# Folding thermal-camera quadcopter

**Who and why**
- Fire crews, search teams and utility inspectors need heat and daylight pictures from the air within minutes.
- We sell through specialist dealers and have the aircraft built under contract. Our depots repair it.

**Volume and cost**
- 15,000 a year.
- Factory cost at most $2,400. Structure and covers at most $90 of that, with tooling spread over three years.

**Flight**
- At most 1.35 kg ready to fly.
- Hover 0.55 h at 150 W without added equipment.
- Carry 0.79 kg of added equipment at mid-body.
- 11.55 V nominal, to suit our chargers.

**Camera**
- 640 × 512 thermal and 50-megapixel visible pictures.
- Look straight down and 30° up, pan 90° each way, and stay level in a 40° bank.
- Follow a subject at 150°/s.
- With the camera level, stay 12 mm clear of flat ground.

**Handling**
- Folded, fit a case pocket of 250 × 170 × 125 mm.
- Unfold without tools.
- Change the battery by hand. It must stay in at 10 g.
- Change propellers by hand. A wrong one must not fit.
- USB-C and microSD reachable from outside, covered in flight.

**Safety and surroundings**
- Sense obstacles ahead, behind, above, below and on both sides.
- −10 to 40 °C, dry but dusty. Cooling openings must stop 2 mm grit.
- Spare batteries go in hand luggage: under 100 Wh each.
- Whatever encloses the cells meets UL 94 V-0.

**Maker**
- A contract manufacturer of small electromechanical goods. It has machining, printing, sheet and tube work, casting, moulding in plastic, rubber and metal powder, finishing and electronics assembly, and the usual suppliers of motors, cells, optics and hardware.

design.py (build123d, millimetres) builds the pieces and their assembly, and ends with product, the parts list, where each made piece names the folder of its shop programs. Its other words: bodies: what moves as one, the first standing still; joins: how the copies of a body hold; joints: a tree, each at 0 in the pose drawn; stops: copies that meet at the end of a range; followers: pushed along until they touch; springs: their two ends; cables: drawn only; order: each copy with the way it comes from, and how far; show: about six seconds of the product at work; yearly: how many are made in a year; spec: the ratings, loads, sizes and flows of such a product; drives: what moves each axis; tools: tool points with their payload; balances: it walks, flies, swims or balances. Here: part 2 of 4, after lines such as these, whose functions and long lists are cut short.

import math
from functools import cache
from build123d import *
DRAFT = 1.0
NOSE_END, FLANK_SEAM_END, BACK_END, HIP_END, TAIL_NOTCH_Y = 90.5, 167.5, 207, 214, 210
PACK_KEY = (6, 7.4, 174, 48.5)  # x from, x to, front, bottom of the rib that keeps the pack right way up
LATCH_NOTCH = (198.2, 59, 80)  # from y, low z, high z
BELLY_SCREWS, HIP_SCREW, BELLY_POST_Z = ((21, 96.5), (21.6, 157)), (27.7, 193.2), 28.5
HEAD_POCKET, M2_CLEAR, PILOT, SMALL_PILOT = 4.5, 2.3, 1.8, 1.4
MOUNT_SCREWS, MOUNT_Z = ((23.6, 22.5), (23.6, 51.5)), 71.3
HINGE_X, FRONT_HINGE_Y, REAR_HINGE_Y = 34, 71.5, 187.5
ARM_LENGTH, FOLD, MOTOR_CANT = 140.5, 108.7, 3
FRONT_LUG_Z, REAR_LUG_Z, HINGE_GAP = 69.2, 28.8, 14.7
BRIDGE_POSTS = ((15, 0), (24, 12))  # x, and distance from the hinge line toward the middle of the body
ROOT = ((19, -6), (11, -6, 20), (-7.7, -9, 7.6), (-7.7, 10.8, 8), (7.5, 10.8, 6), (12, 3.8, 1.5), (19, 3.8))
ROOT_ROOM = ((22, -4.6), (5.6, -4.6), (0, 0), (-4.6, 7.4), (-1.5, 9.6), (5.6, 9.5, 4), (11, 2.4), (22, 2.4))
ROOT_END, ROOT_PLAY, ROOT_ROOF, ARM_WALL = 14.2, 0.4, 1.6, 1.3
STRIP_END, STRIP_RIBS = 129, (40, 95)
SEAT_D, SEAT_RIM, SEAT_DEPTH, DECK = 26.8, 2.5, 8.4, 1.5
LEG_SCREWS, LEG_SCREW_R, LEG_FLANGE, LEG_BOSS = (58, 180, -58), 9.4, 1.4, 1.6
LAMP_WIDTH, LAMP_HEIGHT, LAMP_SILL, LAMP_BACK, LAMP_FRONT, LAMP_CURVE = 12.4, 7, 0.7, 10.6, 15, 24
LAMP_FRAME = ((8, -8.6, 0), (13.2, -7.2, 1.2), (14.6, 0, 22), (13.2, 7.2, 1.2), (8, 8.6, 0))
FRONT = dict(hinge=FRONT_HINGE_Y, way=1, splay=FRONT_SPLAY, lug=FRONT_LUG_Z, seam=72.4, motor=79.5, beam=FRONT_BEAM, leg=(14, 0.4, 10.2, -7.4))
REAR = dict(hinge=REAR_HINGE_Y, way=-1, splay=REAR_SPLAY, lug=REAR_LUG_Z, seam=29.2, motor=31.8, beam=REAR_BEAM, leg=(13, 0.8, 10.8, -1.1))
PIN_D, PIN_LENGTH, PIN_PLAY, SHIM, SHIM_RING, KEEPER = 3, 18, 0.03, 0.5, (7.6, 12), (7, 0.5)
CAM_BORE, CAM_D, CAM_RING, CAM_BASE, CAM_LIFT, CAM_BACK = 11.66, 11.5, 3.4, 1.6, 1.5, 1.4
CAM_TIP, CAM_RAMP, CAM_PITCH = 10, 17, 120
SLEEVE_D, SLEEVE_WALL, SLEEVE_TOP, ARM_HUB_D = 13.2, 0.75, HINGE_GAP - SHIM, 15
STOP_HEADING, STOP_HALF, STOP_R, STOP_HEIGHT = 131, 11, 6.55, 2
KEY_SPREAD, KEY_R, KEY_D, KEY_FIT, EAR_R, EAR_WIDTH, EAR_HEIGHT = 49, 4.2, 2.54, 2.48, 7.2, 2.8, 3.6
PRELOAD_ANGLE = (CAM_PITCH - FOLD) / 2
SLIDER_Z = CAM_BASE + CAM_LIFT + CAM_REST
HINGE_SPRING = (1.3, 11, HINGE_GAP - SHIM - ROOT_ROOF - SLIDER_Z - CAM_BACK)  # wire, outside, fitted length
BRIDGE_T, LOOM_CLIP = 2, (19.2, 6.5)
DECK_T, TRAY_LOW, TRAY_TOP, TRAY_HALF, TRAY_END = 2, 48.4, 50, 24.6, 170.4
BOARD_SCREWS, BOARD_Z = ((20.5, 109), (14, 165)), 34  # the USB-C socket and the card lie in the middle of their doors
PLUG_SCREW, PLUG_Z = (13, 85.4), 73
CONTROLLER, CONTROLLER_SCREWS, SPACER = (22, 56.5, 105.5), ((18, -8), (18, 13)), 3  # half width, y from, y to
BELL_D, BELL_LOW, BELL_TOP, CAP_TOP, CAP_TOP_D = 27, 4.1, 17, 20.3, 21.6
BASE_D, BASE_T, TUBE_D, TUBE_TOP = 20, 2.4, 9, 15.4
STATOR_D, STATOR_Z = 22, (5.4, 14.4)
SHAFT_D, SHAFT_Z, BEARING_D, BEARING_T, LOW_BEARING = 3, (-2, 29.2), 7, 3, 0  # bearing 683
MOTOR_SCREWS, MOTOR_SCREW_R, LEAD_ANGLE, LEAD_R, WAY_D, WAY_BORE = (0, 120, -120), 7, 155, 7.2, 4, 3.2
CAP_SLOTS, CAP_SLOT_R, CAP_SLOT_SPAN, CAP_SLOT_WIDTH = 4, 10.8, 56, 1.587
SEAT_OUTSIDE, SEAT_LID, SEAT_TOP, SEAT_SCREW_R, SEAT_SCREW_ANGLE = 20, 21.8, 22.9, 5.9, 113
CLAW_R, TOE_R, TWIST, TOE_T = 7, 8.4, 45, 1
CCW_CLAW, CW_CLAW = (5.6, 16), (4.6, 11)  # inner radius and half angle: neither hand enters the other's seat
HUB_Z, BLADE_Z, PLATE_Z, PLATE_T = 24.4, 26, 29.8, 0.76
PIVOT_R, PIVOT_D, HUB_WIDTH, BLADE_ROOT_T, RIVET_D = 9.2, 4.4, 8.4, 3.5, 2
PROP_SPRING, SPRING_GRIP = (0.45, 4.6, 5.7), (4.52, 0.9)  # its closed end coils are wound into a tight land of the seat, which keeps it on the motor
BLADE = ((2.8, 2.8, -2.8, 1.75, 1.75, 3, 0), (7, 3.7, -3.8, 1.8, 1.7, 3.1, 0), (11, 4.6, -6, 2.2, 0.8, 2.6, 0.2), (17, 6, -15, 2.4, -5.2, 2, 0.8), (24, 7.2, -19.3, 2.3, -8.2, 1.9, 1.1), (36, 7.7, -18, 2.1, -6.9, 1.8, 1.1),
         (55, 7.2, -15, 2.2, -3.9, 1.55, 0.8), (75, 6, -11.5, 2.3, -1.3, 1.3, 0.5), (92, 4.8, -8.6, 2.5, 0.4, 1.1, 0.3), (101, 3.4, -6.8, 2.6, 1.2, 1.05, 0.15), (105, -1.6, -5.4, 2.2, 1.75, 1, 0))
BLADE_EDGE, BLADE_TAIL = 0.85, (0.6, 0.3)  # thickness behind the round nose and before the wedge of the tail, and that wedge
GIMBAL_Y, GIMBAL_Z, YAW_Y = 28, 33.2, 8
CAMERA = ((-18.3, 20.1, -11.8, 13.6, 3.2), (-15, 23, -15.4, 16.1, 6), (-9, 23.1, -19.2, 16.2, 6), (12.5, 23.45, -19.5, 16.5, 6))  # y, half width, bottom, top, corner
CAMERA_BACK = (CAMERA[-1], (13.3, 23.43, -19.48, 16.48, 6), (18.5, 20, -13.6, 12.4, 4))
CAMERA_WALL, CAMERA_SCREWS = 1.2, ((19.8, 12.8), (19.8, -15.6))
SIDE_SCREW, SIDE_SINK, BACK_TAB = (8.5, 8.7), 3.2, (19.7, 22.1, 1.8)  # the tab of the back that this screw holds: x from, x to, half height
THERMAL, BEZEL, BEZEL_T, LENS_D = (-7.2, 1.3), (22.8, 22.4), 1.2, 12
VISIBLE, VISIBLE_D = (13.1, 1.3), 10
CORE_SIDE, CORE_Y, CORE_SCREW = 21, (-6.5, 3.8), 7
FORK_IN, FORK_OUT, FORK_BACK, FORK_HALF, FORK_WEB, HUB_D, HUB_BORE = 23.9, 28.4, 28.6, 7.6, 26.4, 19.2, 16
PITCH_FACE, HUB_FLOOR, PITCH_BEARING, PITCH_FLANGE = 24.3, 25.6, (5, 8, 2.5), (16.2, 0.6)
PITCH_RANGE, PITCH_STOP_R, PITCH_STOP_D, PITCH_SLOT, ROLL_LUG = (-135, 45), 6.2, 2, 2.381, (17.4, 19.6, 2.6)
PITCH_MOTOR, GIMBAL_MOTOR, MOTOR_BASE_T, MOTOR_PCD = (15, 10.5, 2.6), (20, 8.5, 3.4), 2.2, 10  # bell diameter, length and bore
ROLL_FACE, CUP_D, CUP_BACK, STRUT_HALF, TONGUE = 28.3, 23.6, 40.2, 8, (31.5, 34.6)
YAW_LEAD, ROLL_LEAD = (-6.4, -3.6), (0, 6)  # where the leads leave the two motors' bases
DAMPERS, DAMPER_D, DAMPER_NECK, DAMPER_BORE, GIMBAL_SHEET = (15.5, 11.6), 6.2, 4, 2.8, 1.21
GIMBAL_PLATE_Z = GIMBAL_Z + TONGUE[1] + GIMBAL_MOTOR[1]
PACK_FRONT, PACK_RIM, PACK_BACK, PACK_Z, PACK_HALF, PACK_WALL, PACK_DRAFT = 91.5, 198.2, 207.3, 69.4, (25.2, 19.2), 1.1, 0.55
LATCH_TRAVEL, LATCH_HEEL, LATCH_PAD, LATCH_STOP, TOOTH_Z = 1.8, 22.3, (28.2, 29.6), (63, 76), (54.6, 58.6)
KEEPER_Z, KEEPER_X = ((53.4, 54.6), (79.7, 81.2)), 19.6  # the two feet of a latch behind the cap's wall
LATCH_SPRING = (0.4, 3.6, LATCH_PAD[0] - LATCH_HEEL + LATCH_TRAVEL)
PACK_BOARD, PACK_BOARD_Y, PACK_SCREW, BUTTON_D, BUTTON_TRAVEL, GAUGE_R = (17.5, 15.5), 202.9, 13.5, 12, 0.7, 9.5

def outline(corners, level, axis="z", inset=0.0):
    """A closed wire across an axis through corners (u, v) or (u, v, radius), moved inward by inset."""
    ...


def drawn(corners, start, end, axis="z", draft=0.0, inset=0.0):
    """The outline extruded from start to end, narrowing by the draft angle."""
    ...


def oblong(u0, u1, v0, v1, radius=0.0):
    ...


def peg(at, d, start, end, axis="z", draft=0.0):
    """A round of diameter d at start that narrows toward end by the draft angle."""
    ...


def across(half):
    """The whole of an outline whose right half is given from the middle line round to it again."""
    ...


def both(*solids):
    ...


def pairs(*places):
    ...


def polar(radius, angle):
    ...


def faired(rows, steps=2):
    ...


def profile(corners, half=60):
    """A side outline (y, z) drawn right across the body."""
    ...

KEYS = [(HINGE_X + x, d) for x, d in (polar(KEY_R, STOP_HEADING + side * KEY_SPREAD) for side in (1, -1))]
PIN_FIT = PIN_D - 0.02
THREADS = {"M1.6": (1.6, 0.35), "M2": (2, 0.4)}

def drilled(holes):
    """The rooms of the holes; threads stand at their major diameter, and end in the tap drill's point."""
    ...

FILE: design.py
BRIDGE = across([(0, 7.6), (10.6, 7.6, 2), (10.6, -4.6, 2), (14.6, -11.2, 2), (21.5, -11.2, 2), (31, -8.6, 3), (37.2, -2.6, 3), (37.2, 6, 2), (27.2, 9.2, 1.5), (27.2, 12, 2), (25.6, 15.4, 2), (0, 15.4)])
BRIDGE_TAPS = {"M1.6": CONTROLLER_SCREWS, "M2": [(HIP_SCREW[0], REAR_HINGE_Y - HIP_SCREW[1])]}
SINK_D = 4.5  # ISO 10642 M2


def make_hinge_bridge():
    with BuildPart() as bridge:
        add(drawn(BRIDGE, 0, BRIDGE_T))
        with Locations(Plane.XY.offset(BRIDGE_T)):
            with Locations(*pairs(*BRIDGE_POSTS)):
                CounterSinkHole(1.1, SINK_D / 2, counter_sink_angle=90)
            with Locations(*pairs((HINGE_X, 0))):
                Hole((PIN_D + PIN_PLAY) / 2)
            with Locations(*pairs(*KEYS)):
                Hole(KEY_FIT / 2)
            for kind, places in BRIDGE_TAPS.items():
                with Locations(*pairs(*places)):
                    Hole(THREADS[kind][0] / 2)
    return bridge.part


def sector(inner, outer, start, end, z):
    """A closed wire: the part of a ring between two angles."""
    spots = [[Vector(*polar(r, a), z) for a in (start, (start + end) / 2, end)] for r in (inner, outer)]
    return Wire([Edge.make_three_point_arc(*spots[0]), Edge.make_line(spots[0][2], spots[1][2]), Edge.make_three_point_arc(*spots[1][::-1]), Edge.make_line(spots[1][0], spots[0][0])])


def ring_part(inner, outer, start, end, low, high):
    return Solid.extrude(Face(sector(inner, outer, start, end, low)), (0, 0, high - low))


def stop_sector(inner, outer, start, end, base, low, high):
    """The stop lug or its pocket, with the sizes given at base and drafted upward."""
    leans = [(z, (z - base) * math.tan(math.radians(0.7))) for z in (low, high)]
    return Solid.make_loft([sector(inner + lean, outer - lean, start + math.degrees(lean / STOP_R), end - math.degrees(lean / STOP_R), z) for z, lean in leans], ruled=True)


def cam_teeth(inner, outer, heading, tip, root):
    spreads = [(tip + (root - tip) * k / 4, CAM_TIP / 2 + CAM_RAMP * k / 4) for k in range(5)]
    return [Solid.make_loft([sector(inner, outer, heading + turn - half, heading + turn + half, z) for z, half in spreads]) for turn in range(0, 360, CAM_PITCH)]


def make_fixed_cam(bore=PIN_D + PIN_PLAY):
    """The pin is bonded in it with retaining compound, and its two pegs are pressed into the frame or the bridge."""
    pegs = [polar(KEY_R, side * KEY_SPREAD) for side in (1, -1)]
    with BuildPart() as cam:
        add(peg((0, 0), CAM_D + 0.1, 0, CAM_BASE + CAM_LIFT, draft=0.5))
        add(stop_sector(5, STOP_R, -STOP_HALF, STOP_HALF, 0, 0, STOP_HEIGHT))
        add([part for at in pegs for part in (peg(at, KEY_D, 0, -1.4), peg(at, KEY_D, -1.4, -1.8, draft=35))])
        add(cam_teeth(CAM_RING - 0.2, 6.4, CAM_PITCH / 2, CAM_BASE, CAM_BASE + CAM_LIFT), mode=Mode.SUBTRACT)
        Hole(bore / 2)
    return cam.part


EAR_TURN, EAR_TOP = -PRELOAD_ANGLE - CAM_PITCH / 2, SLIDER_Z + EAR_HEIGHT + CAM_LIFT


def ear_way(margin, low, high, draft=0.6):
    """A block round the sliding cam's ear, larger by margin."""
    return drawn(oblong(0, EAR_R + margin, -EAR_WIDTH / 2 - margin, EAR_WIDTH / 2 + margin), low, high, draft=draft)


def make_hinge_sleeve(bore=PIN_D + PIN_PLAY):
    """x points to the stop lug of the folded arm. The ear's channel is also the key in the arm."""
    seat = SLEEVE_TOP - ROOT_ROOF
    with BuildPart() as cup:
        add([peg((0, 0), SLEEVE_D, ROOT_PLAY, SLEEVE_TOP, draft=0.65), ear_way(0.15 + SLEEVE_WALL, ROOT_PLAY, EAR_TOP + SLEEVE_WALL).rotate(Axis.Z, EAR_TURN)])
        add([peg((0, 0), CAM_BORE, ROOT_PLAY, seat, draft=0.5), ear_way(0.15, ROOT_PLAY, EAR_TOP).rotate(Axis.Z, EAR_TURN)], mode=Mode.SUBTRACT)
        add(stop_sector(4, STOP_R + 1, -STOP_HALF, FOLD + STOP_HALF, 0, 0, STOP_HEIGHT + 0.15), mode=Mode.SUBTRACT)
        add(peg((0, 0), 5.4, seat, seat - 2.4, draft=2))
        add(peg((0, 0), KEEPER[0] + 0.4, SLEEVE_TOP, SLEEVE_TOP - KEEPER[1] - 0.2), mode=Mode.SUBTRACT)
        add(peg((0, 0), bore, 0, HINGE_GAP), mode=Mode.SUBTRACT)
    return cup.part


def make_mirrored_hinge_sleeve(bore=PIN_D + PIN_PLAY):
    return other_hand(make_hinge_sleeve(bore))


def make_sliding_cam():
    with BuildPart() as cam:
        with BuildSketch():
            Circle(CAM_D / 2 - 0.05)
            Rectangle(EAR_R, EAR_WIDTH, align=(Align.MIN, Align.CENTER))
        extrude(amount=CAM_BACK)
        add(cam_teeth(CAM_RING + 0.1, CAM_D / 2 - 0.15, 0, -CAM_LIFT, 0))
        add(drawn(oblong(CAM_D / 2, EAR_R, -EAR_WIDTH / 2, EAR_WIDTH / 2), CAM_BACK, EAR_HEIGHT))
        add(peg((0, 0), 5.6, CAM_BACK, CAM_BACK + 2.6, draft=2))
        Hole((PIN_D + 0.1) / 2)
    return cam.part


def coil(wire, outer, length):
    with BuildPart() as spring:
        with BuildSketch():
            Circle(outer / 2)
            Circle(outer / 2 - wire, mode=Mode.SUBTRACT)
        extrude(amount=length)
    return spring.part


def make_hinge_spring():
    return coil(*HINGE_SPRING)


# ---------------------------------------------------------------- arms; x runs from the hinge to the motor, y toward the body


def stop_angle(arm):
    return STOP_HEADING - 90 + arm["splay"]


def ear_angle(arm):
    return stop_angle(arm) + EAR_TURN


def motor_seat(arm, hand=1):
    return Pos(ARM_LENGTH, 0, arm["motor"]) * Rot(-MOTOR_CANT * hand, 0, 0)


def beam(arm, side, wall=0.0):
    """The beam above (side 1) or below (-1) its seam; it reaches a little past the seam."""
    sections, foot = [], arm["seam"] - side * (1 + wall)
    for u, outer, inner, low, high in faired(arm["beam"], 3):
        edge = high if side > 0 else low
        lean, radius = abs(edge - foot) * math.tan(math.radians(2)), min(2.6, abs(edge - arm["seam"]) - 0.4)
        sections.append(outline([(outer, foot - side * wall), (inner, foot - side * wall), (inner - lean, edge, radius), (outer + lean, edge, radius)], u, "x", wall))
    return Solid.make_loft(sections)


def arm_side(corners):
    """A side outline (x, z) drawn right across the arm."""
    return drawn(corners, -30, 30, "y")


def lamp_notch(arm):
    top = arm["motor"] - SEAT_DEPTH + LAMP_SILL + LAMP_HEIGHT + 0.1
    return drawn([(-LAMP_WIDTH / 2 - 0.2, top - 14), (LAMP_WIDTH / 2 + 0.2, top - 14), (LAMP_WIDTH / 2 + 0.05, top, 2.2), (-LAMP_WIDTH / 2 - 0.05, top, 2.2)], ARM_LENGTH + LAMP_BACK - 0.1, ARM_LENGTH + 20, "x")


def lead_window(arm):
    return drawn([(-4, 7.2), (1.4, 8.2), (1.4, 14), (-11, 14), (-11, 8.4)], arm["lug"] - 1, arm["lug"] + 8.5, draft=DRAFT)


def sleeve_bore(arm):
    return peg((0, 0), SLEEVE_D + 0.09, arm["lug"] - 1, arm["lug"] + HINGE_GAP, draft=0.65)


def arm_rooms(arm):
    """What the core forms inside the arm."""
    lug, motor, at = arm["lug"], arm["motor"], (ARM_LENGTH, 0)
    roof, foot = lug + HINGE_GAP - SHIM - ROOT_ROOF, motor - SEAT_DEPTH
    ear = ear_way(0.2 + SLEEVE_WALL, lug - 1, lug + EAR_TOP + SLEEVE_WALL).rotate(Axis.Z, ear_angle(arm))
    root = drawn(ROOT_ROOM, lug - 1, roof, draft=0.6) - [peg((0, 0), ARM_HUB_D, lug - 2, roof + 1, draft=-0.7), ear_way(1.9, lug - 2, roof + 1, -0.7).rotate(Axis.Z, ear_angle(arm))]
    channel = beam(arm, 1, ARM_WALL) & arm_side([(ROOT_END + 0.6, arm["seam"] - 2), (ARM_LENGTH - 13.6, arm["seam"] - 2), (ARM_LENGTH - 14.2, 100), (ROOT_END + 4, 100), (ROOT_END + 1.2, roof)])
    cellar = peg(at, SEAT_D - 2.8, foot - 1, motor + 1, draft=DRAFT) - motor_seat(arm) * peg((0, 0), 40, -DECK, 9)
    cellar -= [peg((ARM_LENGTH + x, y), 4, foot + LEG_BOSS, motor, draft=-DRAFT) for x, y in (polar(LEG_SCREW_R, a) for a in LEG_SCREWS)]
    cellar -= [drawn(oblong(LEG_SCREW_R, 14, -1.2, 1.2), foot + LEG_BOSS, motor, draft=-DRAFT).rotate(Axis.Z, a).translate((ARM_LENGTH, 0, 0)) for a in LEG_SCREWS]
    passage = drawn(oblong(ARM_LENGTH - 17, ARM_LENGTH - 8, 2.8, 7), foot - 1, motor - DECK - 0.4, draft=DRAFT)
    pilots = [peg((ARM_LENGTH + x, y), SMALL_PILOT, foot, foot + LEG_BOSS + 4.8) for x, y in (polar(LEG_SCREW_R, a) for a in LEG_SCREWS)]
    return [sleeve_bore(arm), ear, root, channel, cellar, passage, *pilots, lead_window(arm), lamp_notch(arm)]


def arm_part(arm):
    lug, seam, motor, at = arm["lug"], arm["seam"], arm["motor"], (ARM_LENGTH, 0)
    top, foot = lug + HINGE_GAP - SHIM, motor - SEAT_DEPTH
    frame = [(ARM_LENGTH + x, y, r) for x, y, r in LAMP_FRAME]
    brow = drawn([(-9.6, foot - 1), (9.6, foot - 1), (8.4, motor + 0.5, 4), (-8.4, motor + 0.5, 4)], ARM_LENGTH, ARM_LENGTH + 20, "x")
    with BuildPart() as part:
        add(beam(arm, 1) & arm_side([(ROOT_END - 0.4, seam), (150, seam), (150, 100), (ROOT_END + 6, 100), (ROOT_END - 0.1, top)]))
        add(beam(arm, -1) & arm_side([(STRIP_END + 1, 0), (150, 0), (150, seam), (STRIP_END, seam)]) & arm_side(oblong(0, 150, foot + 0.05, 100)))
        add(drawn(ROOT, seam, top, draft=0.6))
        if seam > lug + ROOT_PLAY:
            add(drawn(ROOT, seam, lug + ROOT_PLAY, draft=0.7) & arm_side(oblong(-20, ROOT_END - 0.1, 0, 100)))
        add([peg(at, SEAT_D, seam, motor + 5, draft=DRAFT), peg(at, SEAT_D, seam, foot, draft=DRAFT)])
        add([drawn(frame, seam, motor + 1, draft=DRAFT) & brow, drawn(frame, seam, foot, draft=DRAFT)])
        add(motor_seat(arm) * peg((0, 0), BELL_D + 1.6, SEAT_RIM, 14, draft=-25), mode=Mode.SUBTRACT)
        add(peg(at, BASE_D + 0.6, motor - 1, motor + 6, draft=-DRAFT) & motor_seat(arm) * peg((0, 0), 40, 0, 9), mode=Mode.SUBTRACT)
        add(arm_rooms(arm), mode=Mode.SUBTRACT)
        holes = [((0, 0), 7), (polar(LEAD_R, LEAD_ANGLE), WAY_BORE + 0.3), *((polar(MOTOR_SCREW_R, a), 2.4) for a in MOTOR_SCREWS)]
        add([peg((ARM_LENGTH + x, y - 0.04), d, motor - 2.4, motor + 1) for (x, y), d in holes], mode=Mode.SUBTRACT)
    return part.part


def strip_part(arm):
    seam = arm["seam"]
    with BuildPart() as strip:
        add(beam(arm, -1) & arm_side([(ROOT_END + 0.5, 0), (STRIP_END - 1, 0), (STRIP_END - 0.05, seam), (ROOT_END, seam), (ROOT_END + 0.1, seam - 3)]))
        add(beam(arm, -1, ARM_WALL - 0.1) & arm_side([(ROOT_END + 1.8, 0), (150, 0), (150, 100), (ROOT_END + 1.3, 100), (ROOT_END + 1.3, seam - 3)]), mode=Mode.SUBTRACT)
        for u in STRIP_RIBS:
            rib = [(u - 0.6, seam - 8), (u + 0.6, seam - 8), (u + 0.5, seam), (u - 0.5, seam)]
            add(beam(arm, -1, ARM_WALL / 2) & arm_side(rib))
            add(beam(arm, 1, ARM_WALL + 0.1) & arm_side(oblong(u - 0.5, u + 0.5, seam, seam + 1.5)))
        add(peg((ARM_LENGTH, 0), SEAT_D + 0.1, seam + 2, seam - 10, draft=-0.5), mode=Mode.SUBTRACT)
    return strip.part


def other_hand(shape):
    with BuildPart() as part:
        add(shape)
        mirror(about=Plane.XZ, mode=Mode.REPLACE)
    return part.part


@cache
def make_front_left_arm():
    return arm_part(FRONT)


def make_front_right_arm():
    return other_hand(make_front_left_arm())


@cache
def make_rear_right_arm():
    return arm_part(REAR)


def make_rear_left_arm():
    return other_hand(make_rear_right_arm())


@cache
def make_front_left_strip():
    return strip_part(FRONT)


def make_front_right_strip():
    return other_hand(make_front_left_strip())


@cache
def make_rear_right_strip():
    return strip_part(REAR)


def make_rear_left_strip():
    return other_hand(make_rear_right_strip())


def leg_stem(arm, wall=0.0):
    """The tapered stem, or the room in it; z = 0 is the top of the leg's flange."""
    top_length, top_at, foot_length, foot_at = arm["leg"]
    floor = SEAT_DEPTH - arm["motor"]
    ends = [(top_length, 9.6, top_at, 0.01 * bool(wall) - 0.5 * (not wall)), (foot_length, 8.2, foot_at, floor + 1.2 * wall)]
    return Solid.make_loft([outline(oblong(at - length / 2, at + length / 2, -width / 2, width / 2, 0.42 * width), z, inset=wall) for length, width, at, z in ends], ruled=True)


def leg_lean(arm):
    return math.degrees(math.atan((arm["leg"][1] - arm["leg"][3]) / (arm["motor"] - SEAT_DEPTH)))


def leg_wells():
    return [peg(polar(LEG_SCREW_R, a), 3.4, LEG_BOSS - 1.2, -2, draft=-8) for a in LEG_SCREWS]


def leg_part(arm):
    with BuildPart() as leg:
        add(peg((0, 0), SEAT_D - 0.1, 0, -LEG_FLANGE, draft=20))
        add(drawn(LAMP_FRAME, 0, -LEG_FLANGE + 0.1, draft=20, inset=0.12))
        add(drawn(LAMP_FRAME, 0, LAMP_SILL, draft=10, inset=0.12) & drawn(oblong(LAMP_BACK + 0.1, 20, -LAMP_WIDTH / 2, LAMP_WIDTH / 2), -1, 2))
        add(leg_stem(arm))
        add([peg(polar(LEG_SCREW_R, a), 4.6, LEG_BOSS, 0, draft=-8) for a in LEG_SCREWS])
        add(leg_stem(arm, 1.3), mode=Mode.SUBTRACT)
        add(leg_wells() + [peg(polar(LEG_SCREW_R, a), 1.9, -1, 3) for a in LEG_SCREWS], mode=Mode.SUBTRACT)
        chamfer(leg.faces().sort_by(Axis.Z)[0].edges(), 0.6)
    return leg.part


def make_front_leg():
    return leg_part(FRONT)


def make_rear_leg():
    return leg_part(REAR)


def make_lamp_lens():
    depth = LAMP_FRONT - LAMP_BACK
    with BuildPart() as lens:
        with BuildSketch():
            RectangleRounded(LAMP_WIDTH, LAMP_HEIGHT, 2.2)
        extrude(amount=depth, taper=0.6)
        add(peg((0, depth - 0.05 - LAMP_CURVE), 2 * LAMP_CURVE, -5, 5, "y"), mode=Mode.INTERSECT)
        fillet(lens.faces().sort_by(Axis.Z)[-1].edges(), 0.6)
        with BuildSketch():
            RectangleRounded(LAMP_WIDTH - 2.2, LAMP_HEIGHT - 2.2, 1.1)
        extrude(amount=depth - 1.7, taper=DRAFT, mode=Mode.SUBTRACT)
    return lens.part


# ---------------------------------------------------------------- rotor motor


def turned(corners):
    """A piece turned from its half section (radius, z)."""
    with BuildPart() as part:
        with BuildSketch(Plane.XZ):
            Polygon(*corners, align=None)
        revolve(axis=Axis.Z)
    return part.part


TOP_BEARING = TUBE_TOP - BEARING_T
BEARING_SEAT = BEARING_D / 2 - 0.005
BASE_SECTION = ((BEARING_SEAT + 0.3, 0), (BASE_D / 2 - 0.3, 0), (BASE_D / 2, 0.3), (BASE_D / 2, BASE_T), (TUBE_D / 2 + 0.4, BASE_T), (TUBE_D / 2 + 0.4, STATOR_Z[0]), (TUBE_D / 2, STATOR_Z[0]), (TUBE_D / 2, TUBE_TOP - 0.3), (TUBE_D / 2 - 0.3, TUBE_TOP),
                (BEARING_SEAT + 0.3, TUBE_TOP), (BEARING_SEAT, TUBE_TOP - 0.3), (BEARING_SEAT, TOP_BEARING), (3, TOP_BEARING), (3, LOW_BEARING + BEARING_T), (BEARING_SEAT, LOW_BEARING + BEARING_T), (BEARING_SEAT, 0.3))


def make_motor_base():
    with BuildPart() as base:
        add(turned(BASE_SECTION))
        with Locations(*(polar(MOTOR_SCREW_R, a) for a in MOTOR_SCREWS)):
            Hole(1)
        with Locations(polar(LEAD_R, LEAD_ANGLE), polar(LEAD_R, -LEAD_ANGLE)):
            Hole(WAY_D / 2)
    return base.part


CLIP_GROOVE = (2.3, 0.65)  # DIN 6799
CLIP_SEAT = LOW_BEARING - 0.3  # a washer keeps the clip off the bearing's standing ring
SHAFT_SECTION = ((0, SHAFT_Z[0]), (SHAFT_D / 2 - 0.3, SHAFT_Z[0]), (SHAFT_D / 2, SHAFT_Z[0] + 0.3), (SHAFT_D / 2, CLIP_SEAT - CLIP_GROOVE[1]), (CLIP_GROOVE[0] / 2, CLIP_SEAT - CLIP_GROOVE[1]), (CLIP_GROOVE[0] / 2, CLIP_SEAT), (SHAFT_D / 2, CLIP_SEAT),
                 (SHAFT_D / 2, SHAFT_Z[1] - 0.4), (SHAFT_D / 2 - 0.4, SHAFT_Z[1]), (0, SHAFT_Z[1]))


def make_motor_shaft():
    return turned(SHAFT_SECTION)


CAP_SPIGOT, CAP_UNDER, CAP_LOW = BELL_D / 2 - 1 + 0.015, BELL_TOP + 0.8, TUBE_TOP + 0.3

CAP_LAND, CAP_HUB, CAP_RECESS = 2.1, 3.2, 11.6
CAP_SECTION = ((PIN_FIT / 2, TUBE_TOP), (CAP_LAND, TUBE_TOP), (CAP_LAND, CAP_LOW), (CAP_HUB, CAP_LOW), (CAP_HUB, CAP_UNDER), (CAP_RECESS, CAP_UNDER), (CAP_RECESS, CAP_LOW), (CAP_SPIGOT - 0.2, CAP_LOW), (CAP_SPIGOT, CAP_LOW + 0.2), (CAP_SPIGOT, BELL_TOP),
               (BELL_D / 2, BELL_TOP), (BELL_D / 2, BELL_TOP + 1.1), (CAP_TOP_D / 2, CAP_TOP), (PIN_FIT / 2, CAP_TOP))


def make_bell_cap():
    with BuildPart() as cap:
        add(turned(CAP_SECTION))
        with BuildSketch(Plane.XY.offset(BELL_TOP)):
            with PolarLocations(0, CAP_SLOTS):
                SlotArc(Edge.make_three_point_arc(*(polar(CAP_SLOT_R, a * CAP_SLOT_SPAN / 2) for a in (-1, 0, 1))), CAP_SLOT_WIDTH)
        extrude(amount=4, mode=Mode.SUBTRACT)
        with PolarLocations(SEAT_SCREW_R, 2):
            Hole(1)
    return cap.part


def wound_teeth(bore, outside, low, high, count, turns):
    """A stator's core with its coils; turns is how far they stand out at each end."""
    with BuildPart() as stator:
        with BuildSketch(Plane.XY.offset(low)):
            Circle(outside / 2)
            Circle(outside / 2 - 0.7, mode=Mode.SUBTRACT)
            with PolarLocations(outside / 2, count, start_angle=180 / count):
                Rectangle(3, 1.2, mode=Mode.SUBTRACT)
            with PolarLocations(outside / 4, count):
                Rectangle(outside / 2 - 0.8, 1.4)
            Circle(bore / 2 + 1.2)
            Circle(bore / 2, mode=Mode.SUBTRACT)
        extrude(amount=high - low)
        width = 1.8 * (bore / 2 + 1.7) * math.tan(math.pi / count)
        winding = drawn(oblong(-width / 2, width / 2, low - turns, high + turns, 0.45 * width), bore / 2 + 1.7, outside / 2 - 1, "x", -8)
        with PolarLocations(0, count):
            add(winding)
    return stator.part


def make_motor_stator():
    return wound_teeth(TUBE_D + 0.03, STATOR_D, *STATOR_Z, 12, 2.1)


def make_magnet_ring():
    with BuildPart() as ring:
        with BuildSketch(Plane.XY.offset(BELL_LOW)):
            Circle(BELL_D / 2)
            Circle(BELL_D / 2 - 1, mode=Mode.SUBTRACT)
        extrude(amount=BELL_TOP - BELL_LOW)
        add([ring_part(STATOR_D / 2 + 0.25, BELL_D / 2 - 0.9, 360 * k / 14 - 10, 360 * k / 14 + 10, STATOR_Z[0] - 0.4, STATOR_Z[1] + 0.4) for k in range(14)])
    return ring.part


# ---------------------------------------------------------------- propeller


def seat_windows(inner, half):
    slots = [ring_part(inner - 0.15, CLAW_R + 0.15, turn - half - 0.3, turn + TWIST + half + 2, SEAT_LID - 0.6, SEAT_TOP + 1) for turn in (0, 180)]
    return slots + [ring_part(inner - 0.15, TOE_R + 0.2, turn + TWIST - half - 2, turn + TWIST + half + 2, SEAT_LID - 0.6, SEAT_TOP + 1) for turn in (0, 180)]


def seat_part(inner, half):
    screws = [polar(SEAT_SCREW_R, SEAT_SCREW_ANGLE + turn) for turn in (0, 180)]
    with BuildPart() as seat:
        add(peg((0, 0), SEAT_OUTSIDE, CAP_TOP, SEAT_TOP, draft=2))
        add(peg((0, 0), SEAT_OUTSIDE - 2.4, CAP_TOP, SEAT_LID), mode=Mode.SUBTRACT)
        add([peg((0, 0), 8, CAP_TOP, SEAT_LID), *(peg(at, 4.8, CAP_TOP, SEAT_LID) for at in screws)])
        add([ring_part(CLAW_R + 0.15, SEAT_OUTSIDE / 2 - 1, turn + half + 1, turn + half + 9, SEAT_LID - 0.35, SEAT_LID) for turn in (0, 180)])
        add(seat_windows(inner, half), mode=Mode.SUBTRACT)
        land, mouth = CAP_TOP + SPRING_GRIP[1], PROP_SPRING[1] + 0.3
        add(turned(((0, CAP_TOP), (SPRING_GRIP[0] / 2, CAP_TOP), (SPRING_GRIP[0] / 2, land), (mouth / 2, land + 0.4), (mouth / 2, SEAT_TOP), (0, SEAT_TOP))), mode=Mode.SUBTRACT)
        with Locations(*((*at, SEAT_TOP) for at in screws)):
            CounterSinkHole(1.1, SINK_D / 2, counter_sink_angle=90)
    return seat.part


def make_ccw_seat():
    return seat_part(*CCW_CLAW)


def make_cw_seat():
    return other_hand(seat_part(*CW_CLAW))


def hub_part(inner, half):
    with BuildPart() as hub:
        with BuildSketch(Plane.XY.offset(HUB_Z)):
            SlotCenterToCenter(2 * PIVOT_R, HUB_WIDTH, rotation=90)
            Circle(CLAW_R - 0.1)
        extrude(amount=BLADE_Z - HUB_Z)
        add([peg((0, side * PIVOT_R), PIVOT_D, BLADE_Z, PLATE_Z, draft=0.5) for side in (1, -1)] + [peg((0, 0), 7.2, BLADE_Z, PLATE_Z, draft=DRAFT)])
        with BuildSketch(Plane.XZ.rotated((0, 0, -half))):
            Polygon((inner, SEAT_LID - TOE_T), (TOE_R, SEAT_LID - TOE_T), (TOE_R, SEAT_LID), (CLAW_R, SEAT_LID), (CLAW_R, HUB_Z + 0.5), (inner, HUB_Z + 0.5), align=None)
        claw = revolve(axis=Axis.Z, revolution_arc=2 * half, mode=Mode.PRIVATE)
        with PolarLocations(0, 2):
            add(claw)
        add([peg((0, side * PIVOT_R), RIVET_D + 0.1, HUB_Z, PLATE_Z) for side in (1, -1)], mode=Mode.SUBTRACT)
        add([peg((0, 0), PROP_SPRING[1] + 0.3, HUB_Z, CAP_TOP + PROP_SPRING[2]), peg((0, 0), SHAFT_D + 0.06, HUB_Z, PLATE_Z)], mode=Mode.SUBTRACT)
    return hub.part


def make_propeller_hub():
    return hub_part(*CCW_CLAW)


def make_clockwise_hub():
    return hub_part(*CW_CLAW)


def make_hub_plate():
    with BuildPart() as plate:
        with BuildSketch():
            SlotCenterToCenter(2 * PIVOT_R, HUB_WIDTH)
            with GridLocations(PIVOT_R, 0, 3, 1):
                Circle(RIVET_D / 2 + 0.05, mode=Mode.SUBTRACT)
        extrude(amount=PLATE_T)
    return plate.part


def make_propeller_spring():
    return coil(*PROP_SPRING)


def blade_line(row, side):
    """Points from the leading to the trailing edge: on the upper face (side 1), the mean line (0) or the lower face (-1)."""
    x, lead, trail, lead_z, trail_z, thick, camber = row
    shares, trail = (0, 0.06, 0.18, 0.36, 0.58, 0.8, 1), trail + BLADE_TAIL[0]
    return [Vector(x, lead + (trail - lead) * f, lead_z + (trail_z - lead_z) * f + 4 * camber * f * (1 - f) + side * (BLADE_EDGE + (thick - BLADE_EDGE) * math.sin(math.pi * f ** 0.7)) / 2) for f in shares]


@cache
def make_ccw_blade():
    sections = []
    for row in faired(BLADE, 3):
        upper, lower = blade_line(row, 1), blade_line(row, -1)[::-1]
        faces = [Edge.make_spline(line, parameters=[0, 1, 2.4, 4.2, 6.2, 8.2, 10] if line is upper else [0, 1.8, 3.8, 5.8, 7.6, 9, 10]) for line in (upper, lower)]
        mean = blade_line(row, 0)
        tail = [mean[-1] + (mean[-1] - mean[-2]).normalized() * BLADE_TAIL[0] + Vector(0, 0, side * BLADE_TAIL[1] / 2) for side in (1, -1)]
        nose = Edge.make_three_point_arc(lower[-1], mean[0] + Vector(0, 0.45 * BLADE_EDGE, 0), upper[0])
        sections.append(Wire([faces[0], *Wire.make_polygon([upper[-1], *tail, lower[0]], close=False).edges(), faces[1], nose]))
    with BuildPart() as blade:
        add(Solid.make_loft(sections))
        add([peg((0, 0), HUB_WIDTH + 0.2, BLADE_ROOT_T / 2, end, draft=DRAFT) for end in (0, BLADE_ROOT_T)])
        add(peg((0, 0), PIVOT_D + 0.15, -1, BLADE_ROOT_T + 1, draft=0.5), mode=Mode.SUBTRACT)
    return blade.part


def make_cw_blade():
    return other_hand(make_ccw_blade())


# ---------------------------------------------------------------- gimbal


def camera_body(rows, wall=0.0):
    return Solid.make_loft([outline(oblong(-half, half, low, high, radius), y, "y", wall) for y, half, low, high, radius in rows], ruled=True)


def camera_room(wall):
    face, chamfer_row, chin, rim = CAMERA
    share = (wall + 0.8) / (chamfer_row[0] - face[0]) if wall > 1 else 0.4
    first = [a + (b - a) * share for a, b in zip(face, chamfer_row)]
    return camera_body([first, (chamfer_row[0] + 0.5 * wall, *chamfer_row[1:]), (chin[0] + 0.4 * wall, *chin[1:]), (rim[0] + 0.01, *rim[1:])], wall * 1.1)


def bezel_outline(play=0.0):
    (x, z), (width, height) = THERMAL, BEZEL
    return oblong(x - width / 2 - play, x + width / 2 + play, z - height / 2 - play, z + height / 2 + play, 2.2)


def camera_housing_casting():
    face, rim = CAMERA[0][0], CAMERA[-1][0]
    with BuildPart() as pads:
        add(both(*(drawn(oblong(x - 2, x + 8, *sorted((z - math.copysign(2, z), 2 * z)), 2), rim, face, "y", -DRAFT) for x, z in CAMERA_SCREWS)))
        add(drawn(oblong(19.7, 26, -9.4, 12.6, 1), 9.6, face, "y", -DRAFT))
        add(drawn(oblong(-26, -19.8, -5.6, 5.6, 1), 5.8, face, "y", -DRAFT))
        add(camera_room(CAMERA_WALL / 2), mode=Mode.INTERSECT)
    with BuildPart() as housing:
        add(camera_body(CAMERA))
        add(camera_room(CAMERA_WALL), mode=Mode.SUBTRACT)
        add(pads.part)
        add(drawn(bezel_outline(0.05), face - 1, face + 0.8, "y"), mode=Mode.SUBTRACT)
        add([peg(THERMAL, 18.8, face - 1, face + 4, "y"), peg(VISIBLE, VISIBLE_D + 0.1, face - 1, face + 2.4, "y")], mode=Mode.SUBTRACT)
    return housing.part


SIDE_X, BEARING_X = 23.5, 23.2
BELL_SEAT = PITCH_FACE - MOTOR_BASE_T - 0.4 - PITCH_FLANGE[1]
PITCH_BORE, BEARING_BORE = PITCH_MOTOR[0] + 0.03, PITCH_BEARING[1] + 0.02


def camera_housing_bores():
    """The pitch motor's bell and the bearing each stop on a shoulder."""
    left, right = ((SIDE_X, 0, 0), (-1, 0, 0)), ((-SIDE_X, 0, 0), (1, 0, 0))
    return [(*left, PITCH_FLANGE[0] + 0.3, SIDE_X - BELL_SEAT), (*left, PITCH_BORE, 4.6), (*right, BEARING_BORE, SIDE_X - BEARING_X + PITCH_BEARING[2]), (*right, 6.8, 4.6)]


def camera_housing_holes():
    return [((x, CAMERA[-1][0], z), (0, -1, 0), "M1.6", 6.5) for x, z in pairs(*CAMERA_SCREWS)] + [((-SIDE_X, -PITCH_STOP_R, 0), (1, 0, 0), "M2", 6)]


SIDE_SCREW_X = CAMERA[-1][1] - (CAMERA[-1][0] - SIDE_SCREW[0]) * (CAMERA[-1][1] - CAMERA[-2][1]) / (CAMERA[-1][0] - CAMERA[-2][0])
SIDE_HOLE = ((-SIDE_SCREW_X, *SIDE_SCREW), (1, 0, 0), 1.8, 2.5)


def make_camera_housing():
    with BuildPart() as housing:
        add(camera_housing_casting())
        add(drilled([*camera_housing_bores(), *camera_housing_holes(), SIDE_HOLE]), mode=Mode.SUBTRACT)
        add(peg(SIDE_SCREW, SIDE_SINK + 0.2, -SIDE_SCREW_X - 0.1, 1 - SIDE_SCREW_X, "x", 45), mode=Mode.SUBTRACT)
    return housing.part


CORE_SCREWS = [(THERMAL[0] + side * CORE_SCREW, THERMAL[1]) for side in (1, -1)]


def back_room(wall):
    rim, band, back = CAMERA_BACK
    share = 1 - wall / (back[0] - band[0])
    return camera_body([(rim[0] - 0.01, *rim[1:]), (band[0] - 0.4 * wall, *band[1:]), [a + (b - a) * share for a, b in zip(band, back)]], wall * 1.3)


def back_wells():
    rim = CAMERA[-1][0]
    return [peg(at, 3.5, rim + 1.4, 20, "y", -2) for at in pairs(*CAMERA_SCREWS)] + [peg(at, 3.6, CORE_Y[1] + 1.5, 20, "y", -2) for at in CORE_SCREWS]


def camera_back_casting():
    rim, (inner, outer, half), (y, z) = CAMERA[-1][0], BACK_TAB, SIDE_SCREW
    tab = oblong(-outer, -inner, z - half, z + half, 0.4)
    with BuildPart() as posts:
        add([peg(at, 5.8, rim, 20, "y", -2) for at in pairs(*CAMERA_SCREWS)] + [drawn(tab, rim, 20, "y", -DRAFT)])
        add(back_room(CAMERA_WALL / 2), mode=Mode.INTERSECT)
        add(drawn(tab, rim, y - half, "y", DRAFT))
        add([peg(at, 6, CORE_Y[1], CAMERA_BACK[-1][0] - 0.5, "y", -2) for at in CORE_SCREWS])
    with BuildPart() as back:
        add(camera_body(CAMERA_BACK))
        add(back_room(CAMERA_WALL), mode=Mode.SUBTRACT)
        add(posts.part)
        add(back_wells(), mode=Mode.SUBTRACT)
    return back.part


def camera_back_holes():
    holes = [((x, CAMERA[-1][0], z), (0, 1, 0), 1.8, 2.5) for x, z in pairs(*CAMERA_SCREWS)] + [((x, CORE_Y[1], z), (0, 1, 0), 1.8, 2.5) for x, z in CORE_SCREWS]
    return holes + [((-BACK_TAB[1], *SIDE_SCREW), (1, 0, 0), "M1.6", 4)]


def make_camera_back():
    with BuildPart() as back:
        add(camera_back_casting())
        add(drilled(camera_back_holes()), mode=Mode.SUBTRACT)
    return back.part


def make_thermal_bezel():
    with BuildPart() as bezel:
        with BuildSketch():
            RectangleRounded(*BEZEL, 2.2)
        extrude(amount=BEZEL_T)
        with BuildSketch(Plane.XY.offset(BEZEL_T)):
            with GridLocations(0, 1.08, 1, 19):
                Rectangle(BEZEL[0] - 1.6, 0.5)
            Circle(9.3, mode=Mode.SUBTRACT)
        extrude(amount=-0.25, mode=Mode.SUBTRACT)
        add(peg((0, 0), 18.6, 0, -2.6, draft=30))
        add([peg((0, 0), 17.2, BEZEL_T, BEZEL_T - 2.6, draft=44), peg((0, 0), LENS_D + 0.2, -3, 0)], mode=Mode.SUBTRACT)
    return bezel.part


def fork_grooves():
    path = [(FORK_IN + 1.4, 4.6), (FORK_OUT - 1.4, 4.6), (FORK_OUT - 1.4, FORK_BACK - 1.35, 5.1), (10.5, FORK_BACK - 1.35), (10.5, FORK_BACK - 2.85), (FORK_IN + 1.4, FORK_BACK - 2.85, 3.5)]
    return both(drawn(path, FORK_HALF - 3, 12, draft=-1.5))


def fork_casting():
    plan = across([(0, FORK_BACK), (FORK_OUT, FORK_BACK, 6.5), (FORK_OUT, 0), (FORK_IN, 0), (FORK_IN, FORK_BACK - 4.2, 2.2), (9.5, FORK_BACK - 4.2), (8.5, FORK_WEB), (0, FORK_WEB)])
    with BuildPart() as fork:
        add([drawn(plan, 0, side * FORK_HALF, draft=DRAFT) for side in (1, -1)])
        lean = HUB_D * math.tan(math.radians(DRAFT))
        cheek = drawn([(FORK_IN, 0), (FORK_IN + lean, HUB_D), (FORK_OUT - lean, HUB_D), (FORK_OUT, 0), (FORK_OUT - lean, -HUB_D), (FORK_IN + lean, -HUB_D)], -12, 12, "y")
        add(both(peg((0, 0), HUB_D, FORK_IN - 1, FORK_OUT + 1, "x") & cheek))
        add(both(drawn(oblong(*ROLL_LUG[:2], FORK_BACK - 1, FORK_BACK + ROLL_LUG[2]), 0, -4.5, draft=DRAFT)))  # they meet the yaw arm just past the ends of the roll
        add(fork_grooves(), mode=Mode.SUBTRACT)
    return fork.part


def motor_screws(turn):
    return [polar(MOTOR_PCD / 2, turn + 120 * k) for k in range(3)]


SLOT_ENDS = [180 - end + way * math.degrees((PITCH_SLOT - PITCH_STOP_D) / 2 / PITCH_STOP_R) for end, way in zip(PITCH_RANGE, (-1, 1))]
PITCH_FACE_END = HUB_D / 2 + 0.9


def fork_holes():
    back, forward = FORK_BACK + 0.1, (0, -1, 0)
    holes = [((0, back, 0), forward, GIMBAL_MOTOR[0] + 0.5, back - ROLL_FACE), ((0, back, 0), forward, WAY_D, 4), *(((x, back, z), forward, 1.8, 4) for x, z in motor_screws(90))]
    holes += [((side * FORK_OUT, 0, 0), (-side, 0, 0), HUB_BORE, FORK_OUT - HUB_FLOOR) for side in (1, -1)]
    holes += [((HUB_FLOOR, *at), (-1, 0, 0), d, 3) for at, d in (((0, 0), WAY_D), *((at, 1.8) for at in motor_screws(-90)))]
    return holes + [((-HUB_FLOOR, 0, 0), (1, 0, 0), PITCH_BEARING[0] + 0.03, 2.4)]


def make_fork():
    with BuildPart() as fork:
        add(fork_casting())
        add(drilled(fork_holes()), mode=Mode.SUBTRACT)
        add(drawn(oblong(16, PITCH_FACE, -HUB_D, PITCH_FACE_END), -HUB_D, HUB_D), mode=Mode.SUBTRACT)
        with BuildSketch(Plane.YZ.offset(-HUB_FLOOR)):  # the ends of this slot stop the pitch
            SlotArc(Edge.make_three_point_arc(*(polar(PITCH_STOP_R, a) for a in (SLOT_ENDS[0], sum(SLOT_ENDS) / 2, SLOT_ENDS[1]))), PITCH_SLOT)
        extrude(amount=2, mode=Mode.SUBTRACT)
    return fork.part


CUP_FRONT, ROLL_SEAT, ROLL_WALL = FORK_BACK + 0.5, ROLL_FACE + GIMBAL_MOTOR[1], 1.3
YAW_SIDE = ((CUP_FRONT, -14), (CUP_BACK, -14), (CUP_BACK, 12.5), (34.6, 25.8), (30.6, TONGUE[1] + 0.6, 2), (0, TONGUE[1] + 0.1), (0, TONGUE[0] + 0.1), (24.6, TONGUE[0] - 0.3, 1.5), (CUP_FRONT, 23.3))
STRUT_WAY_Z = TONGUE[0] - 2.2


def yaw_rear_rooms():
    channel = drawn(oblong(-5.6, 5.6, 6, TONGUE[0] - 0.3, 1.5), 20, 45, "y", -2) - profile([(0, -20), (ROLL_SEAT + ROLL_WALL, -20), (ROLL_SEAT + ROLL_WALL, 11.5), (CUP_FRONT + 2, 23.8), (26.2, TONGUE[0] + 0.3), (0, TONGUE[0] + 0.3)])
    return [peg((0, 0), HUB_BORE, ROLL_SEAT + ROLL_WALL, 45, "y", -DRAFT), channel]


def yaw_cup_room():
    return peg((0, 0), GIMBAL_MOTOR[0] + 0.6, ROLL_SEAT, 20, "y", -2)


def yaw_arm_casting():
    front = across([(0, 2), (10.4, 2), (12.2, 12.5, 3), (STRUT_HALF, 21.5), (STRUT_HALF, 38), (0, 38)])
    with BuildPart() as arm:
        add([drawn(front, CUP_BACK, -1, "y", 0.8), peg((0, 0), CUP_D + 0.4, CUP_BACK, CUP_FRONT, "y", DRAFT)])
        add(profile(YAW_SIDE), mode=Mode.INTERSECT)
        add(drawn(oblong(-12, 12, -2, YAW_Y), 20, 40) - peg((0, YAW_Y), 15.2, 19, 41), mode=Mode.SUBTRACT)
        add([yaw_cup_room(), *yaw_rear_rooms()], mode=Mode.SUBTRACT)
    return arm.part


TONGUE_SEAT = TONGUE[0] + 1.2


def yaw_arm_holes():
    top, down = TONGUE[1] + 1, (0, 0, -1)
    holes = [((0, YAW_Y, top), down, GIMBAL_MOTOR[0] + 0.5, 1), ((0, YAW_Y, top), down, WAY_D, 6), *(((x, YAW_Y + y, top), down, 1.8, 6) for x, y in motor_screws(-90))]
    holes += [((x, YAW_Y + y, TONGUE[0] - 0.5), (0, 0, 1), 3.5, TONGUE_SEAT - TONGUE[0] + 0.5) for x, y in motor_screws(-90)]
    holes += [((0, ROLL_SEAT + ROLL_WALL, 0), (0, -1, 0), WAY_D, 3), *(((x, ROLL_SEAT + ROLL_WALL, z), (0, -1, 0), 1.8, 3) for x, z in motor_screws(-90))]
    return holes + [((ROLL_LEAD[0], ROLL_SEAT + ROLL_WALL, ROLL_LEAD[1]), (0, -1, 0), 1.8, 3), ((0, 31, STRUT_WAY_Z), (0, -1, 0), WAY_D, 7.6)]


def make_yaw_arm():
    with BuildPart() as arm:
        add(yaw_arm_casting())
        add(drilled(yaw_arm_holes()), mode=Mode.SUBTRACT)
    return arm.part


HUB_CAP_SECTION = ((0, 0.9), (HUB_D / 2 - 1, 0.9), (HUB_D / 2 - 0.4, 0.4), (HUB_D / 2 - 0.4, 0), (HUB_BORE / 2 - 0.04, 0), (HUB_BORE / 2 - 0.04, -0.3), (HUB_BORE / 2 - 0.24, -0.5), (0, -0.5))


def make_hub_cap():
    return turned(HUB_CAP_SECTION)


PIN_FLANGE, PIN_BORE, PIN_REACH, JOURNAL = (9, 0.6), 3.4, HUB_FLOOR - BEARING_X + PITCH_BEARING[2], PITCH_BEARING[0] / 2 - 0.005
PIN_SECTION = ((PIN_BORE / 2, -PIN_FLANGE[1]), (PIN_FLANGE[0] / 2, -PIN_FLANGE[1]), (PIN_FLANGE[0] / 2, 0), (JOURNAL, 0), (JOURNAL, PIN_REACH - 0.3), (JOURNAL - 0.3, PIN_REACH), (PIN_BORE / 2, PIN_REACH))


def make_pitch_pin():
    return turned(PIN_SECTION)


DAMPER_PLACES = pairs((DAMPERS[0], DAMPERS[1]), (DAMPERS[0], -DAMPERS[1]))
MOUNT_OUTLINE = oblong(-26.8, 26.8, -18.2, 19.4, 3.6)
PLATE_OUTLINE = oblong(-19.8, 19.8, -15.9, 15.9, 3.5)
MOUNT_HOLES = [((0, 0), 24), *((at, DAMPER_NECK) for at in DAMPER_PLACES), *(((x, y - GIMBAL_Y - YAW_Y), 2.4) for x, y in pairs(*MOUNT_SCREWS))]
DRIVER_SCREWS = pairs((DAMPERS[0], 0))
PLATE_HOLES = [((0, 0), WAY_D), (YAW_LEAD, 2), *((at, 2.2) for at in DRIVER_SCREWS), *((at, DAMPER_NECK) for at in DAMPER_PLACES), *((at, 1.8) for at in motor_screws(-90))]


def punched(corners, holes, thickness):
    with BuildPart() as plate:
        add(drawn(corners, 0, thickness))
        for at, d in holes:
            with Locations(at):
                Hole(d / 2)
    return plate.part


def make_gimbal_mount():
    return punched(MOUNT_OUTLINE, MOUNT_HOLES, GIMBAL_SHEET)


def make_gimbal_plate():
    return punched(PLATE_OUTLINE, PLATE_HOLES, GIMBAL_SHEET)


def make_damper():
    """30 Shore A: on four thin waists the gimbal swings at 37 Hz, well under the 90 Hz of the rotors in hover."""
    gap, neck, rim = GIMBAL_PLATE_Z - MOUNT_Z, DAMPER_NECK / 2, DAMPER_D / 2
    lower = [(DAMPER_BORE / 2, -GIMBAL_SHEET - 1), (rim - 0.4, -GIMBAL_SHEET - 1), (rim, -GIMBAL_SHEET), (neck, -GIMBAL_SHEET), (neck, 0), (rim, 0), (rim, 0.5), (neck, 0.9)]
    return turned(lower + [(r, gap - z) for r, z in reversed(lower)])


# ---------------------------------------------------------------- battery


PACK_OUTLINE = oblong(-PACK_HALF[0], PACK_HALF[0], PACK_Z - PACK_HALF[1], PACK_Z + PACK_HALF[1], 3.4)
SOCKET_OUTLINE = oblong(-10, 10, PLUG_Z - 3, PLUG_Z + 3)


def make_battery_case():
    with BuildPart() as case:
        add(drawn(PACK_OUTLINE, PACK_RIM, PACK_FRONT, "y", PACK_DRAFT))
        chamfer(case.faces().sort_by(Axis.Y)[0].edges(), 0.7)
        add(drawn(oblong(*PACK_KEY[:2], PACK_KEY[3], TRAY_TOP + 1), PACK_RIM, PACK_KEY[2], "y", PACK_DRAFT))
        add(drawn(PACK_OUTLINE, PACK_RIM, PACK_FRONT + 1.4, "y", PACK_DRAFT, PACK_WALL), mode=Mode.SUBTRACT)
        add(drawn(SOCKET_OUTLINE, 90, 94, "y", inset=-0.05), mode=Mode.SUBTRACT)
    return case.part


CAP_INSIDE = PACK_BACK - 1.3
LATCH_RIB = LATCH_HEEL - LATCH_TRAVEL


def cap_notches():
    return both(drawn(oblong(LATCH_RIB, 30, KEEPER_Z[0][1] - 0.1, KEEPER_Z[1][0] + 0.1), CAP_INSIDE, 195, "y", -0.5))


def latch_guides():
    """A latch's feet slide between a shelf above and two ribs below."""
    low, high = KEEPER_Z[0][0] - 0.05, KEEPER_Z[1][1] + 0.05
    return [oblong(KEEPER_X - 1, PACK_HALF[0] - 0.6, high, high + 1), *(oblong(x, x + 1, PACK_Z - PACK_HALF[1] + 0.7, low) for x in (KEEPER_X - 1, KEEPER_X + 1.1))]


def make_battery_cap():
    with BuildPart() as cap:
        add(drawn(PACK_OUTLINE, PACK_RIM, PACK_BACK, "y", 0.6))
        fillet(cap.faces().sort_by(Axis.Y)[-1].edges(), 0.9)
        add(drawn(PACK_OUTLINE, PACK_RIM, CAP_INSIDE, "y", 0.6, PACK_WALL), mode=Mode.SUBTRACT)
        add([drawn(oblong(-12, 12, z - 0.5, z + 0.5), PACK_RIM - 1, CAP_INSIDE + 0.5, "y", -0.5) for z in (PACK_Z + side * (PACK_HALF[1] - PACK_WALL - 0.6) for side in (1, -1))])
        add([drawn(oblong(-11.9, 11.9, z - 0.5, z + 0.5), PACK_RIM, CAP_INSIDE + 0.5, "y") for z in (PACK_Z + side * (PACK_HALF[1] - PACK_WALL - 0.1) for side in (1, -1))])
        add(both(drawn(oblong(LATCH_RIB - 1.2, LATCH_RIB, *LATCH_STOP), CAP_INSIDE, PACK_RIM + 1, "y", 0.5)))
        add(both(*(drawn(guide, CAP_INSIDE + 0.5, PACK_RIM + 0.4, "y", 0.5) for guide in latch_guides())))
        add([peg(at, 3.8, PACK_BOARD_Y, CAP_INSIDE, "y", -DRAFT) for at in pairs((PACK_SCREW, PACK_Z))])
        add(cap_notches(), mode=Mode.SUBTRACT)
        add([peg(at, SMALL_PILOT, PACK_BOARD_Y, CAP_INSIDE + 0.6, "y") for at in pairs((PACK_SCREW, PACK_Z))], mode=Mode.SUBTRACT)
        add(peg((0, PACK_Z), BUTTON_D + 0.3, 205, 210, "y"), mode=Mode.SUBTRACT)
        add([peg((x, PACK_Z + z), 1.4, 205, 210, "y") for x, z in (polar(GAUGE_R, 45 + 90 * k) for k in range(4))], mode=Mode.SUBTRACT)
    return cap.part


LATCH_Y = (PACK_RIM + 0.15, CAP_INSIDE - 0.1)
LATCH_Z = sum(LATCH_STOP) / 2
LATCH_EDGES = (LATCH_NOTCH[1] + 0.3, LATCH_NOTCH[2] - 0.3)
TOOTH_BACK = 204.95


def latch_outline(back, radius):
    low, high = LATCH_EDGES
    return [(LATCH_Y[0], low, 1.7), (back, low, radius), (back, high, radius), (LATCH_Y[0], high, 1.7)]


def latch_part():
    """The left latch: its tooth stands in front of the main shell's rear wall, and its spring lies between its two feet."""
    front, back = LATCH_Y
    wall = PACK_HALF[0] - PACK_WALL - 0.08
    tooth = [(LATCH_HEEL, front), (24.6, front), (25.2, front + 2), (26.9, TOOTH_BACK - 1.5), (26.9, TOOTH_BACK), (25.3, TOOTH_BACK), (25.3, back), (LATCH_HEEL, back)]
    with BuildPart() as latch:
        add(drawn(latch_outline(BACK_END - 0.4, 0.6), *LATCH_PAD, "x", DRAFT))
        add([peg((y, z), 1.5, LATCH_PAD[1], LATCH_PAD[1] + 0.3, "x", 45) for k, z in enumerate(61.5 + 1.6 * n for n in range(11)) for y in ((200.5, 202.5, 204.5), (201.5, 203.5))[k % 2]])
        add(drawn(latch_outline(back, 0), LATCH_PAD[0], LATCH_HEEL, "x", 0.5))
        add(drawn(tooth, *TOOTH_Z))
        add(drawn(oblong(LATCH_HEEL, 25.2, front + 2.1, back - 2.1), TOOTH_Z[1], LATCH_NOTCH[1] + 1))
        add([drawn(oblong(front + 1.8, back, low - 0.2 * (low > LATCH_Z), high + 0.05 * (low < LATCH_Z)), wall, KEEPER_X, "x", 0.6) for low, high in KEEPER_Z])
        add(peg(((front + back) / 2, LATCH_Z), LATCH_SPRING[1] + 0.4, LATCH_PAD[0], 20, "x", -0.5), mode=Mode.SUBTRACT)
        add([drawn(oblong(front + 1.3, back - 1.3, z0, z1, 0.5), LATCH_PAD[0], 20, "x", -0.5) for z0, z1 in ((61.2, LATCH_Z - 3.4), (LATCH_Z + 3.4, LATCH_EDGES[1] - 1.5))], mode=Mode.SUBTRACT)
    return latch.part


@cache
def make_left_latch():
    return latch_part()


def make_right_latch():
    with BuildPart() as latch:
        add(make_left_latch())
        mirror(about=Plane.YZ, mode=Mode.REPLACE)
    return latch.part


def make_latch_spring():
    return coil(*LATCH_SPRING)


def make_power_button():
    return turned(((0, 1.2), (BUTTON_D / 2 - 0.4, 1.2), (BUTTON_D / 2, 0.8), (BUTTON_D / 2, 0), (BUTTON_D / 2 + 1.2, 0), (BUTTON_D / 2 + 1.2, -1.2), (3.6, -1.2), (3.5, -0.6), (0, -0.6)))


# ---------------------------------------------------------------- circuit boards

MAIN_Y = 136
MAIN_OUTLINE = across([(0, -31), (23.6, -31, 1.5), (23.6, 16.5, 1.5), (17.4, 16.5, 1), (17.4, 32, 1.5), (0, 32)])
MAIN_HOLES = [((x, y - MAIN_Y), 2.2) for x, y in pairs(*BOARD_SCREWS)]
CONTROLLER_OUTLINE = oblong(-CONTROLLER[0], CONTROLLER[0], CONTROLLER[1] - FRONT_HINGE_Y, CONTROLLER[2] - FRONT_HINGE_Y, 2)
CONTROLLER_HOLES = [(at, 2.2) for at in pairs(*CONTROLLER_SCREWS)]
DRIVER_OUTLINE, DRIVER_HOLES = oblong(-19, 19, -15, 15, 2), [(at, 2.2) for at in DRIVER_SCREWS]
PACK_BOARD_OUTLINE, PACK_BOARD_HOLES = oblong(-PACK_BOARD[0], PACK_BOARD[0], -PACK_BOARD[1], PACK_BOARD[1], 1.5), [(at, 2) for at in pairs((PACK_SCREW, 0))]
LAMP_OUTLINE, GYRO_OUTLINE = oblong(-5.8, 5.8, -3, 3, 1), oblong(-6.5, 6.5, -8, 8, 1)
THICK_BOARD, THIN_BOARD, LAMP_BOARD = 1.2, 1, 0.8
# Sockets, from the middle of their board. Those of the main board face the belly, all but the blower's.
MAIN_SOCKETS = {"body lead": (0, -27.6), "satellite receiver": (-18.8, -17), "pack gauge": (5.2, -17), "inertial unit": (-4.6, -16.4), "blower": (-20.2, 11),
                "left sonar": (11.3, -17), "right sonar": (-11.3, -17), "front light": (12, 21), "rear light": (-12, 21), "left antenna": (8.8, -28.4), "right antenna": (-8.8, -28.4),
                "front cameras": (-12.5, -6.5), "gimbal cameras": (12.5, -6.5), "left cameras": (18, 0.5), "right cameras": (-18, 0.5), "top cameras": (15, 10.5), "belly cameras": (-14, 10.5), "tail cameras": (0, 18)}
DRIVER_SOCKETS = {"yaw motor": (-11, -11.6), "roll motor": (0, -11.6), "pitch motor": (11, -11.6), "power": (13.2, 11.6), "gyro": (-14, 11.6), "cameras": (0, 6.6), "main board": (0, 12.2)}
PAYLOAD_PADS = ((17, -12.8), (19.9, -12.8))


def make_main_board():
    return punched(MAIN_OUTLINE, MAIN_HOLES, THICK_BOARD)


def make_motor_controller():
    return punched(CONTROLLER_OUTLINE, CONTROLLER_HOLES, THICK_BOARD)


def make_gimbal_board():
    return punched(DRIVER_OUTLINE, DRIVER_HOLES, THICK_BOARD)


def make_battery_board():
    return punched(PACK_BOARD_OUTLINE, PACK_BOARD_HOLES, THIN_BOARD)


def make_gyro_board():
    return punched(GYRO_OUTLINE, [], LAMP_BOARD)


def make_lamp_board():
    return punched(LAMP_OUTLINE, [], LAMP_BOARD)


# ---------------------------------------------------------------- bought parts


def pan_screw(d, length, head_d, head_height, point_length):
    rim = head_d / 2
    with BuildPart() as screw:
        add(turned(((0, -length), (0.38 * d if point_length < 1 else 0.1 * d, -length), (d / 2, point_length - length), (d / 2, 0), (rim, 0), (rim, 0.45 * head_height), (0.6 * rim, head_height), (0, head_height))))
        with BuildSketch(Plane.XY.offset(head_height)):
            Rectangle(1.1 * d, 0.25 * d)
            Rectangle(0.25 * d, 1.1 * d)
        extrude(amount=-0.55 * head_height, mode=Mode.SUBTRACT)
    return screw.part


def make_m2_screw(length):
    return pan_screw(2, length, 4, 1.6, 0.25)


def make_small_screw(length):
    return pan_screw(1.6, length, 3.2, 1.3, 0.2)


def make_tapping_screw(length):
    return pan_screw(2.2, length, 4.2, 1.8, 1.75)


def make_small_tapping_screw(length):
    return pan_screw(1.7, length, 3.2, 1.4, 1.35)

def make_sunk_screw(length):
    with BuildPart() as screw:
        add(turned(((0, -length), (0.8, -length), (1, 0.2 - length), (1, -1.24), (2.24, 0), (0, 0))))
        with BuildSketch():
            RegularPolygon(0.65, 6, major_radius=False)
        extrude(amount=-0.8, mode=Mode.SUBTRACT)
    return screw.part
